**Gravity conveyor roller for manual assembly lines**

**Who and why**
- Builders of assembly lines lay undriven rollers side by side between two fixed rails. Workers push boxes along them, or boxes run down a gentle slope.
- They want to fit or swap a roller in seconds, then forget it.

**It must fit**
- Rails: 425 mm between inner faces, 2 mm thick, unable to spread.
- Closed round holes, 8.2 to 8.5 mm, at 50 mm pitch, centred 15 mm below the rail's top edge.
- Free room outside each rail: 30 mm.

**Targets**
- Load: 500 N at mid-length.
- A 5 kg box on three rollers starts by itself on a 3 % slope. Boxes move at up to 0.5 m/s.
- One person fits it without tools, pushing with no more than 20 N. A 5 N nudge on either end must not free it.
- Mass: 1.0 kg at most.
- Boxes ride at least 3 mm above the rails. Neighbouring rollers stay at least 5 mm apart.
- Turning surfaces stay at least 1.5 mm clear of the rails.

**Environment**
- Dry indoor halls, wiped but never hosed.
- Grit of 1 mm and larger stays out of the running parts.
- No oiling or adjustment in service. Surfaces that touch boxes neither rust nor leave oil.

**Business**
- 50,000 rollers a year.
- Factory cost: 4 euros at most.

**The maker**
- A pressing and turning shop with no grinding machines.
- Two people assemble, so nothing may need matching or adjusting by hand.

---

## What the rails and boxes ask

The load puts 250 N on each end. At 0.5 m/s a 40 mm roller turns at 0.5 / (π × 0.04) = 4 rev/s, or 240 rpm, so speed is easy. Starting is harder: a 5 kg box on a 3 % slope gives each of three rollers 5 × 9.81 × 0.03 / 3 × 20 mm = 9.8 N mm.

The holes fix an 8 mm axle. Their height and pitch allow a roller of about 36 to 45 mm, and stock 40 mm tube sits in the middle.

## Getting into closed holes

The axle must reach through both rails, yet pass between them during fitting.

| Option | Result |
|---|---|
| Rigid axle with screwed ends | Needs tools |
| Two short sprung stubs | Each carries 250 N × 12 mm = 3000 N mm alone. Guides 20 mm apart would see an added couple of 150 N, and there are two springs |
| One sliding through-axle, one spring | Moments at the two ends balance through the bar. It costs 176 g |

The through-axle wins. It is 446 mm long and the hubs span 424 mm, so 11 mm stands out at each end. Pushing the near end flush leaves 424 mm to pass between the rails. The fitter puts the far end through its hole, swings the roller into line and lets go. To take it out, the far end is pulled 11 mm further; whether fingers can do that quickly by the 8.5 mm outside the rail is to be tried.

The spring has 0.9 mm wire, 12 active coils and a rate of 0.63 N/mm. It is 40 mm long free and 28 mm fitted: 12 × 0.63 = 7.6 N at rest and 23 × 0.63 = 14.5 N at flush. It goes solid after 14.5 mm of push, 3.5 mm past flush.

Two pairs of ears pinched from the bar form the return stop and the spring seat, with no added pieces. The plain bar sees 3000 / 50 = 60 MPa. At the pinches, with the ears left out and at the worst angle, it sees 3000 / 22 = 136 MPa.

## Bearings for a bar that bends

Under full load the axle slopes by 3000 × 403 / (2 × 210,000 × 201) = 0.014 rad, or 0.8°, at each bearing.

| Option | Result |
|---|---|
| Plain plastic bush | At a friction of 0.2 it needs a slope of 0.2 × 8/40 = 4 %. The box stays put |
| Ground catalogue ball bearing | Takes less than 0.2° of tilt. Still needs a housing out to the tube, and pays for precision that the job doesn't use |
| Pressed, unground ball bearing with generous play | Rolls easily, has play for the tilt and suits the shop |

The cost aim and the tilt both choose the pressed bearing. Fourteen 4 mm balls run on an 18.5 mm circle without a cage; fifteen would leave only 3.85 mm for each ball.

A full row can't enter a closed groove, so the outer track is two equal pressed halves, web to web. Their hollow flanks have a 3 mm radius. The balls have 0.06 mm of play to each track, which gives 0.3 mm on the diameter. On the unloaded side that frees about 0.26 mm endwise, and 0.26 / 18.5 = 0.8° of tilt: just enough at nominal size, with nothing over for tolerance.

The inner race is a turned sleeve, 21 mm long, that slides on the axle. Its outer end is the hub that meets the rail.

## Closing the ends

A drawn casing carries each bearing. Its open edge stands on a square step in the tube, and the tube's end curls over its outer corner, so endwise hold doesn't rest on the press fit alone.

The tube's 1.5 mm wall allows a 0.5 mm step and leaves a 1 mm lip to curl. A 2 mm wall would add about 0.17 kg and break the mass limit. A 1 mm wall with the same step would leave only 0.5 mm of lip.

Inside the casing, eight staked lugs press the race halves and the shield against the rim. The shield's hole is 17.5 mm round a 16.5 mm hub.

## Pieces for 50,000 rollers

| Piece | Per roller | Material | Process and what it asks |
|---|---|---|---|
| Tube | 1 | Mild steel S235, zinc | Saw, face, counterbore, plate; curl after fitting. Stock size, thinned ends |
| Casing | 2 | Steel DC01, 1 mm, zinc | Draw, iron, pierce; stake when filled. Rounded corner |
| Race half | 4 | 16MnCr5, 1 mm | Draw, restrike, pierce, case harden. One shape for both sides, play to run unground |
| Shield | 2 | Steel DC01, 0.6 mm, zinc | Draw, trim, restrike to height, pierce. Shallow sloped steps |
| Inner race | 2 | 16MnCr5, zinc | Turn from bar, case harden. Both ends alike |
| Axle | 1 | Mild steel S235, oiled | Saw, face, chamfer; pinch both stops in one stroke |
| Spring | 1 | Spring steel, oiled | Coil with closed ends |
| Ball | 28 | Bought, 4 mm | Standard size |

At 200,000 race halves a year, press tools pay for themselves. Restriking sizes track and skirt together, which is meant to replace grinding.

## Assembly without adjustment

1. Lay the shield in the casing and press in the first race half, skirt towards the shield.
2. Grease the inner race, set 14 balls round it and lower them in.
3. Press in the second half, stake the lugs and push the unit through a sizing ring.
4. Press one unit into the tube, down to its step.
5. Feed in the axle and slip the spring over it.
6. Press in the second unit, which preloads the spring.
7. Curl both ends with dies that close on fixed stops, so curling doesn't squeeze the balls.

## Check against the brief

| Target | Verdict |
|---|---|
| Fits rails and holes | Met once in place: 424 mm between 425 mm rails, 8 mm axle in 8.2 mm holes. Fitting in the tightest holes is to be tested: to clear the near rail the roller tilts 35/427, or 4.7°, and the tilted axle then needs 8.19 mm |
| 30 mm outside the rails | Met: 20 mm used at flush, 23.5 mm with the spring solid |
| 500 N at mid-length | Axle and tube met for yield: 136 and 30 MPa, against 235 MPa. Fatigue at the pinches' square shoulders isn't shown and must be worked out. Tracks to be tested: estimated 3300 MPa, against 4200 MPa in ISO 76 |
| Starts on 3 % | To be tested: unloaded drag estimated under 5 N mm, 9.8 N mm available |
| Push of 20 N at most | Met: 14.5 N at flush |
| Holds against 5 N | Met: one end needs 7.6 N to start moving; the stop blocks the other |
| 1.0 kg | Met: 0.9 kg |
| 3 mm above the rails | Met: 5 mm nominal, about 4 mm with all play and sag |
| 5 mm between rollers | Met: 10 mm nominal, over 8 mm with play |
| 1.5 mm clear of the rails | Met: 2.1 mm with the bearing's end play taken up |
| Keeps out 1 mm grit | Met: the gap opens to about 0.84 mm at worst |
| No service at 0.5 m/s | Nothing to adjust, greased once; life to be tested |
| No rust or oil on boxes | Tube is zinc plated and dry; rust to be tested |
| No grinding, no matching by hand | The shop grinds no piece. Hardening follows restriking, so the play must be measured in finished bearings before matching is ruled out |
| 4 euros | Not costed; pieces and assembly must be priced before release. Pressed tracks, stock tube and bar, and pinched stops serve it |

Weak spots:
- With all 500 N at one end, the axle slopes about 1.1° there, more than the play allows. That bearing is pinched, and its tracks are estimated at up to 3850 MPa or so before any pinching. The stress at the axle's pinches nearly doubles too, to about 260 MPa, over S235's yield. This stays open: the buyer has yet to say whether such loads occur. If so, the bar must be stronger or its pinches shallower, and the bearing freer to tilt, before a test.
- Loose, unground bearings run less quietly than ground ones.
- Only one end of the axle can be pushed in, and both ends look alike.
- The shield doesn't stop water, and the axle has only oil against rust.
- The curls can't be reopened, so a worn roller is replaced whole.

design.py (build123d, millimetres) builds the pieces and their assembly, and ends with product, the parts list, where each made piece names the folder of its shop programs. Its other words: bodies: what moves as one, the first standing still; joins: how the copies of a body hold; joints: a tree, each at 0 in the pose drawn; stops: copies that meet at the end of a range; springs: their two ends; order: each copy with the way it comes from, and how far; show: about six seconds of the product at work; stands: false if it is held, hung or bolted down; mounted: what a wall, door or bench holds; set: formed after fitting; part_of: the larger machine; carries: the load of its use; yearly: how many are made in a year; spec: the ratings, loads, sizes and flows of such a product; turn: leaves its place by turning; fills: oil, gas, sand, potting or vacuum in a vessel, not drawn.

FILE: design.py
from math import atan2, cos, radians, sin, tan

from build123d import *


TUBE_D = 40
TUBE_WALL = 1.5  # EN 10305-3 tube 40 x 1.5
SEAT_D, SEAT_R = 38, 0.2  # counterbore with a square step for the casing's edge
CURL_ANGLE, LIP_CHAMFER = 55, 0.2
OVER_HUBS = 424  # 1 of play between rails 425 apart
RATED_N = 500

AXLE_D = 8  # EN 10278 bright bar h9, for rail holes of 8.2 to 8.5
AXLE_L = 446
AXLE_CHAMFER = 0.5
EAR_T, EAR_L, EAR_R = 2, 4, 0.5  # ears pinched from the bar's sides
EAR_ROOTS, EAR_TIPS = 4.5, 12.6  # widths across the bar

WIRE_D, SPRING_BORE, COILS = 0.9, 8.7, 12  # guided by the plain bar
SPRING_FREE, SPRING_FITTED = 40, 28

# Unground full-complement bearings; heights count outward from the plane of the balls.
BALL_D, BALLS, BALL_CIRCLE = 4, 14, 18.5
BALL_PLAY = 0.06  # to each track
GROOVE_R = 2.1  # inner track
TRACK_R, CONTACT_ANGLE = 3, 50  # each hollow flank of the outer track

HUB_D, HUB_TOP, HUB_CHAMFER = 16.5, 10.5, 0.8
HUB_BORE, BORE_CHAMFER = 8.2, 0.2  # sliding fit on the axle
GAP_D = 17.5  # running gap round the hub

RACE_T, RACE_BEND = 1, 1.5
RACE_FIT = 0.06  # skirts tight in the casing

CASING_TOP, RIM_D, CORNER_R = 8, 31.5, 3
CASING_T = 1
LUGS, LUG_W, LUG_T, LUG_H = 8, 3, 0.5, 1  # staked from the casing's bore
PRESS_FIT = 0.05  # casing in the tube, sized after filling; the zinc adds 0.03

SHIELD_T, SHIELD_D = 0.6, 35.9
STEPS = (29, 0.7), (23, 0.3)  # diameter and rise of each step of the shield's face
STEP_W, STEP_R = 1, 0.6

CASING_D = SEAT_D + PRESS_FIT
CASING_BORE = CASING_D - 2 * CASING_T
RACE_D = CASING_BORE + RACE_FIT
SKIRT_H = CASING_TOP - CORNER_R
CASING_BACK = -SKIRT_H - 2 * LUG_H
SHIELD_TOP = CASING_TOP - CASING_T
GROOVE_CENTRE = (BALL_CIRCLE - BALL_D) / 2 - BALL_PLAY + GROOVE_R
BALL_PLANE = OVER_HUBS / 2 - HUB_TOP
HUB_INSIDE = BALL_PLANE - HUB_TOP
SEAT_START = BALL_PLANE + CASING_BACK
CURL_START = BALL_PLANE + CASING_TOP - CORNER_R
LIP_T = (TUBE_D - SEAT_D) / 2
SPRING_D = SPRING_BORE + 2 * WIRE_D
SPRING_SEAT = HUB_INSIDE - SPRING_FITTED
FLUSH = (AXLE_L - OVER_HUBS) / 2  # the push that fits the roller between its rails
STROKE = SPRING_FITTED - (COILS + 3) * WIRE_D  # until the spring, with its unground ends, is solid
AXIS_Z = TUBE_D / 2
ON_BASE = (Align.CENTER, Align.CENTER, Align.MIN)


def make_tube():
    """Counterbored tube, both ends curled over the casings."""
    with BuildPart() as tube:
        with BuildSketch(Plane.XZ) as section:
            with Locations((TUBE_D / 2, 0)):
                Rectangle(TUBE_WALL, CURL_START, align=(Align.MAX, Align.MIN))
            with Locations((0, SEAT_START)):
                RectangleRounded(SEAT_D, CASING_TOP - CASING_BACK, SEAT_R, align=(Align.CENTER, Align.MIN), mode=Mode.SUBTRACT)
            with BuildLine():
                centre = (SEAT_D / 2 - CORNER_R, CURL_START)
                inside = CenterArc(centre, CORNER_R, 0, CURL_ANGLE)
                outside = CenterArc(centre, CORNER_R + LIP_T, 0, CURL_ANGLE)
                Line(inside @ 0, outside @ 0)
                Line(inside @ 1, outside @ 1)
            make_face()
            chamfer(section.vertices().sort_by(Axis.Y)[-2:], LIP_CHAMFER)
            mirror(about=Plane.XZ)
        revolve(axis=Axis.Z)
    return tube.part


def casing_form(skin, mouth=CASING_BACK):
    """All that lies within the casing's outside (skin 0) or inside (skin CASING_T)."""
    with BuildPart() as form:
        with BuildSketch(Plane.XY.offset(mouth)):
            Circle(CASING_D / 2 - skin)
        extrude(amount=CASING_TOP - skin - mouth)
        fillet(form.edges().sort_by(Axis.Z)[-1], CORNER_R - skin)
    return form.part


def casing_cup():
    """The drawn cup before staking; what is left of its floor is the narrow outer rim."""
    outside, inside = casing_form(0), casing_form(CASING_T)
    with BuildPart() as cup:
        add(outside)
        add(inside, mode=Mode.SUBTRACT)
        Hole(RIM_D / 2)
        fillet(cup.edges().group_by(Axis.Z)[0], SEAT_R)
    return cup.part


def make_casing():
    """Cup whose open end stands on the tube's step; lugs staked from that end press the race halves home."""
    cup = casing_cup()
    with BuildPart() as casing:
        add(cup)
        for height, mode in ((CASING_BACK, Mode.SUBTRACT), (CASING_BACK + LUG_H, Mode.ADD)):
            with BuildSketch(Plane.XY.offset(height)):
                with PolarLocations(CASING_BORE / 2, LUGS):
                    Rectangle(2 * LUG_T, LUG_W)
            extrude(amount=LUG_H, mode=mode)
    return casing.part


def race_form(skin, mouth=SKIRT_H):
    """All that lies within the race half's track side (skin 0) or its back (skin RACE_T)."""
    shift, contact = TRACK_R - BALL_D / 2 - BALL_PLAY, radians(CONTACT_ANGLE)
    with BuildPart() as form:
        with BuildSketch(Plane.XZ) as section:
            with Locations((0, skin)):
                Rectangle(RACE_D / 2 - skin, mouth - skin, align=Align.MIN)
            with Locations((0, -shift * sin(contact))):
                SlotCenterToCenter(BALL_CIRCLE - 2 * shift * cos(contact), 2 * (TRACK_R + skin), mode=Mode.SUBTRACT)
            fillet(section.vertices().group_by(Axis.Y)[0], RACE_BEND + RACE_T - skin)
        revolve(axis=Axis.Z)
    return form.part


def make_race_half():
    """Ring with a hollow flank inside and a skirt outside; two, web to web, form the outer track."""
    track, back = race_form(0), race_form(RACE_T)
    with BuildPart() as race:
        add(track)
        add(back, mode=Mode.SUBTRACT)
        Hole(GAP_D / 2)
    return race.part


def shield_form(skin, mouth=0):
    """All that lies within the untrimmed shield's outside (skin 0) or inside (skin SHIELD_T)."""
    rim, face = SHIELD_D / 2 - skin, SHIELD_TOP - skin
    corners = {(rim, face): CORNER_R - CASING_T - skin}
    for d, rise in STEPS:
        step = d / 2 - skin * tan(atan2(rise, STEP_W) / 2)
        corners[step + STEP_W, face] = STEP_R + skin
        face += rise
        corners[step, face] = STEP_R + SHIELD_T - skin
    with BuildPart() as form:
        with BuildSketch(Plane.XZ) as section:
            Polygon((0, mouth), (rim, mouth), *corners, (0, face), align=None)
            for corner, radius in corners.items():
                fillet(section.vertices().sort_by_distance((*corner, 0))[0], radius)
        revolve(axis=Axis.Z)
    return form.part


def make_shield():
    """Stepped dust cover; its edge lies in the casing's corner, and its face stands in the rim with a groove round it."""
    outside, inside = shield_form(0), shield_form(SHIELD_T)
    with BuildPart() as shield:
        add(outside)
        add(inside, mode=Mode.SUBTRACT)
        split(bisect_by=Plane.XY.offset(SKIRT_H))
        Hole(GAP_D / 2)
    return shield.part


def make_inner_race():
    """Grooved sleeve, alike at both ends; the outer end is the hub that meets the rail."""
    with BuildPart() as race:
        with BuildSketch(Plane.XZ) as section:
            with Locations((HUB_BORE / 2, -HUB_TOP)):
                Rectangle((HUB_D - HUB_BORE) / 2, 2 * HUB_TOP, align=Align.MIN)
            chamfer(section.vertices().group_by(Axis.X)[-1], HUB_CHAMFER)
            chamfer(section.vertices().group_by(Axis.X)[0], BORE_CHAMFER)
            with Locations((GROOVE_CENTRE, 0)):
                Circle(GROOVE_R, mode=Mode.SUBTRACT)
        revolve(axis=Axis.Z)
    return race.part


def axle_bar():
    """The chamfered bar before pinching."""
    with BuildPart() as bar:
        Cylinder(AXLE_D / 2, AXLE_L)
        chamfer(bar.edges().filter_by(GeomType.CIRCLE), AXLE_CHAMFER)
    return bar.part


def make_axle():
    """Plain bar with two pinches: return stop and spring seat."""
    bar = axle_bar()
    with BuildPart() as axle:
        add(bar)
        for start in (-HUB_INSIDE, SPRING_SEAT - EAR_L):
            with BuildSketch(Plane.XY.offset(start)):
                with GridLocations(0, EAR_ROOTS + AXLE_D, 1, 2):
                    Rectangle(AXLE_D, AXLE_D)
            extrude(amount=EAR_L, mode=Mode.SUBTRACT)
            with BuildSketch(Plane.XY.offset(start)):
                RectangleRounded(EAR_T, EAR_TIPS, EAR_R)
            extrude(amount=EAR_L)
    return axle.part


def make_spring():
    with BuildPart() as spring:
        Cylinder(SPRING_D / 2, SPRING_FITTED, align=ON_BASE)
        Hole(SPRING_BORE / 2)
    return spring.part


def make_ball():
    with BuildPart() as ball:
        Sphere(BALL_D / 2)
    return ball.part


BALL_ANGLES = [360 * k / BALLS for k in range(BALLS)]
BALL_ROWS = {n: [f"Ball-{(n - 1) * BALLS + k + 1}" for k in range(BALLS)] for n in (1, 2)}
MIDDLE = Location((0, 0, AXIS_Z), (0, 90, 0))
ENDS = [Location((side * BALL_PLANE, 0, AXIS_Z), (0, side * 90, 0)) for side in (-1, 1)]

if __name__ == "__main__":
    casing, race_half, shield, inner_race, ball = make_casing(), make_race_half(), make_shield(), make_inner_race(), make_ball()
    assembly = Compound(children=[
        MIDDLE * make_tube(),  # Tube-1
        MIDDLE * make_axle(),  # Axle-1
        MIDDLE * Pos(0, 0, SPRING_SEAT) * make_spring(),  # Spring-1
        *[end * casing for end in ENDS],  # Casing
        *[end * Rot(flip, 0, 0) * race_half for end in ENDS for flip in (0, 180)],  # Race half
        *[end * shield for end in ENDS],  # Shield
        *[end * inner_race for end in ENDS],  # Inner race
        *[end * Rot(0, 0, angle) * Pos(BALL_CIRCLE / 2, 0, 0) * ball for end in ENDS for angle in BALL_ANGLES],  # Ball
    ])


def bearing_steps(n, side):
    """Bearing n is filled through the open mouth of its casing; the balls go in stuck round the greased inner race."""
    mouth = {"from": [-side, 0, 0], "travel": 25}
    balls = [{"put": [name], "from": [0, sin(radians(angle)), -side * cos(radians(angle))], "travel": 8}
             for name, angle in zip(BALL_ROWS[n], BALL_ANGLES)]
    return [{"group": f"ball row {n}", "steps": [{"put": [f"Inner race-{n}"]}, *balls]},
            {"group": f"bearing {n}", "steps": [
                {"put": [f"Casing-{n}"]},
                {"put": [f"Shield-{n}"], **mouth},
                {"put": [f"Race half-{2 * n - 1}"], **mouth},
                {"put": [f"@ball row {n}"], **mouth},
                {"put": [f"Race half-{2 * n}"], **mouth}]}]


ON_AXIS = {"at": [0, 0, AXIS_Z], "axis": [1, 0, 0]}
product = {
    "name": "Gravity conveyor roller 40 x 425",
    "yearly": 50000,
    "pieces": {
        "Tube": {"folder": "tube", "material": "mild steel S235", "finish": "zinc steel", "set": True},
        "Axle": {"folder": "axle", "material": "mild steel S235", "finish": "steel"},
        "Spring": {"folder": "spring", "material": "spring steel", "finish": "steel"},
        "Casing": {"folder": "casing", "material": "steel DC01", "finish": "zinc steel", "set": True},
        "Race half": {"folder": "race_half", "material": "case-hardening steel 16MnCr5", "finish": "steel"},
        "Shield": {"folder": "shield", "material": "steel DC01", "finish": "zinc steel"},
        "Inner race": {"folder": "inner_race", "material": "case-hardening steel 16MnCr5", "finish": "zinc steel"},
        "Ball": {"bought": f"BALL {BALL_D}"},
    },
    "bodies": {
        "hubs": ["Inner race-1", "Inner race-2", *BALL_ROWS[1], *BALL_ROWS[2]],
        "shell": ["Tube-1", "Casing-1", "Casing-2", "Shield-1", "Shield-2", *[f"Race half-{n}" for n in (1, 2, 3, 4)]],
        "axle": ["Axle-1"],
    },
    "joins": [join for n in (1, 2) for join in (
        [f"Casing-{n}", "Tube-1", "press"],
        ["Tube-1", f"Casing-{n}", "crimp"],
        [f"Race half-{2 * n - 1}", f"Casing-{n}", "press"],  # its skirt also clamps the shield's edge
        [f"Race half-{2 * n}", f"Casing-{n}", "press"],
        [f"Casing-{n}", f"Race half-{2 * n}", "stake"])],
    "joints": [
        {"name": "turn", "type": "hinge", "on": "hubs", "moves": "shell", **ON_AXIS},
        {"name": "push", "type": "slide", "on": "hubs", "moves": "axle", **ON_AXIS, "range": [0, STROKE]},  # the round axle is also free to turn in the hubs
    ],
    "stops": [{"joint": "push", "at": 0, "between": ["Axle-1", "Inner race-1"]}],  # the other way, well past flush, the spring's own coils meet
    "springs": [{"copy": "Spring-1", "from": ["axle", [SPRING_SEAT, 0, AXIS_Z]], "to": ["hubs", [HUB_INSIDE, 0, AXIS_Z]]}],
    "order": [
        *bearing_steps(1, -1),
        *bearing_steps(2, 1),
        {"put": ["Tube-1"]},
        {"put": ["@bearing 1"], "from": [-1, 0, 0], "travel": 30},
        {"put": ["Axle-1"], "from": [1, 0, 0], "travel": AXLE_L},
        {"put": ["Spring-1"], "from": [1, 0, 0], "travel": 70},
        {"put": ["@bearing 2"], "from": [1, 0, 0], "travel": 40},
    ],
    "show": [
        {"move": {"push": FLUSH}, "seconds": 1},
        {"move": {"push": 0}, "seconds": 0.5},
        {"move": {"turn": 1440}, "seconds": 4.5, "steady": True},
    ],
    "carries": [{"on": ["Tube-1"], "newtons": RATED_N}],
    "fills": [{"in": f"Casing-{n}", "of": "grease", "litres": 0.0003} for n in (1, 2)],
    "stands": False,
    "mounted": ["Axle-1"],  # its ends lie loose in the rail holes, and the rails locate the hubs endwise
    "part_of": "gravity roller conveyor",
    "spec": {
        "size": [AXLE_L, TUBE_D, TUBE_D],
        "grams": 900,
        "loads": [{"on": "Tube-1", "newtons": RATED_N, "way": [0, 0, -1], "at": [0, 0, TUBE_D]}],
        "work": [{"drive": "push", "by": "finger", "out": "push", "travel": STROKE}],
        "mates": [["Axle-1", f"round roller axle {AXLE_D}", [side * OVER_HUBS / 2, 0, AXIS_Z], [side, 0, 0]] for side in (-1, 1)],
    },
}
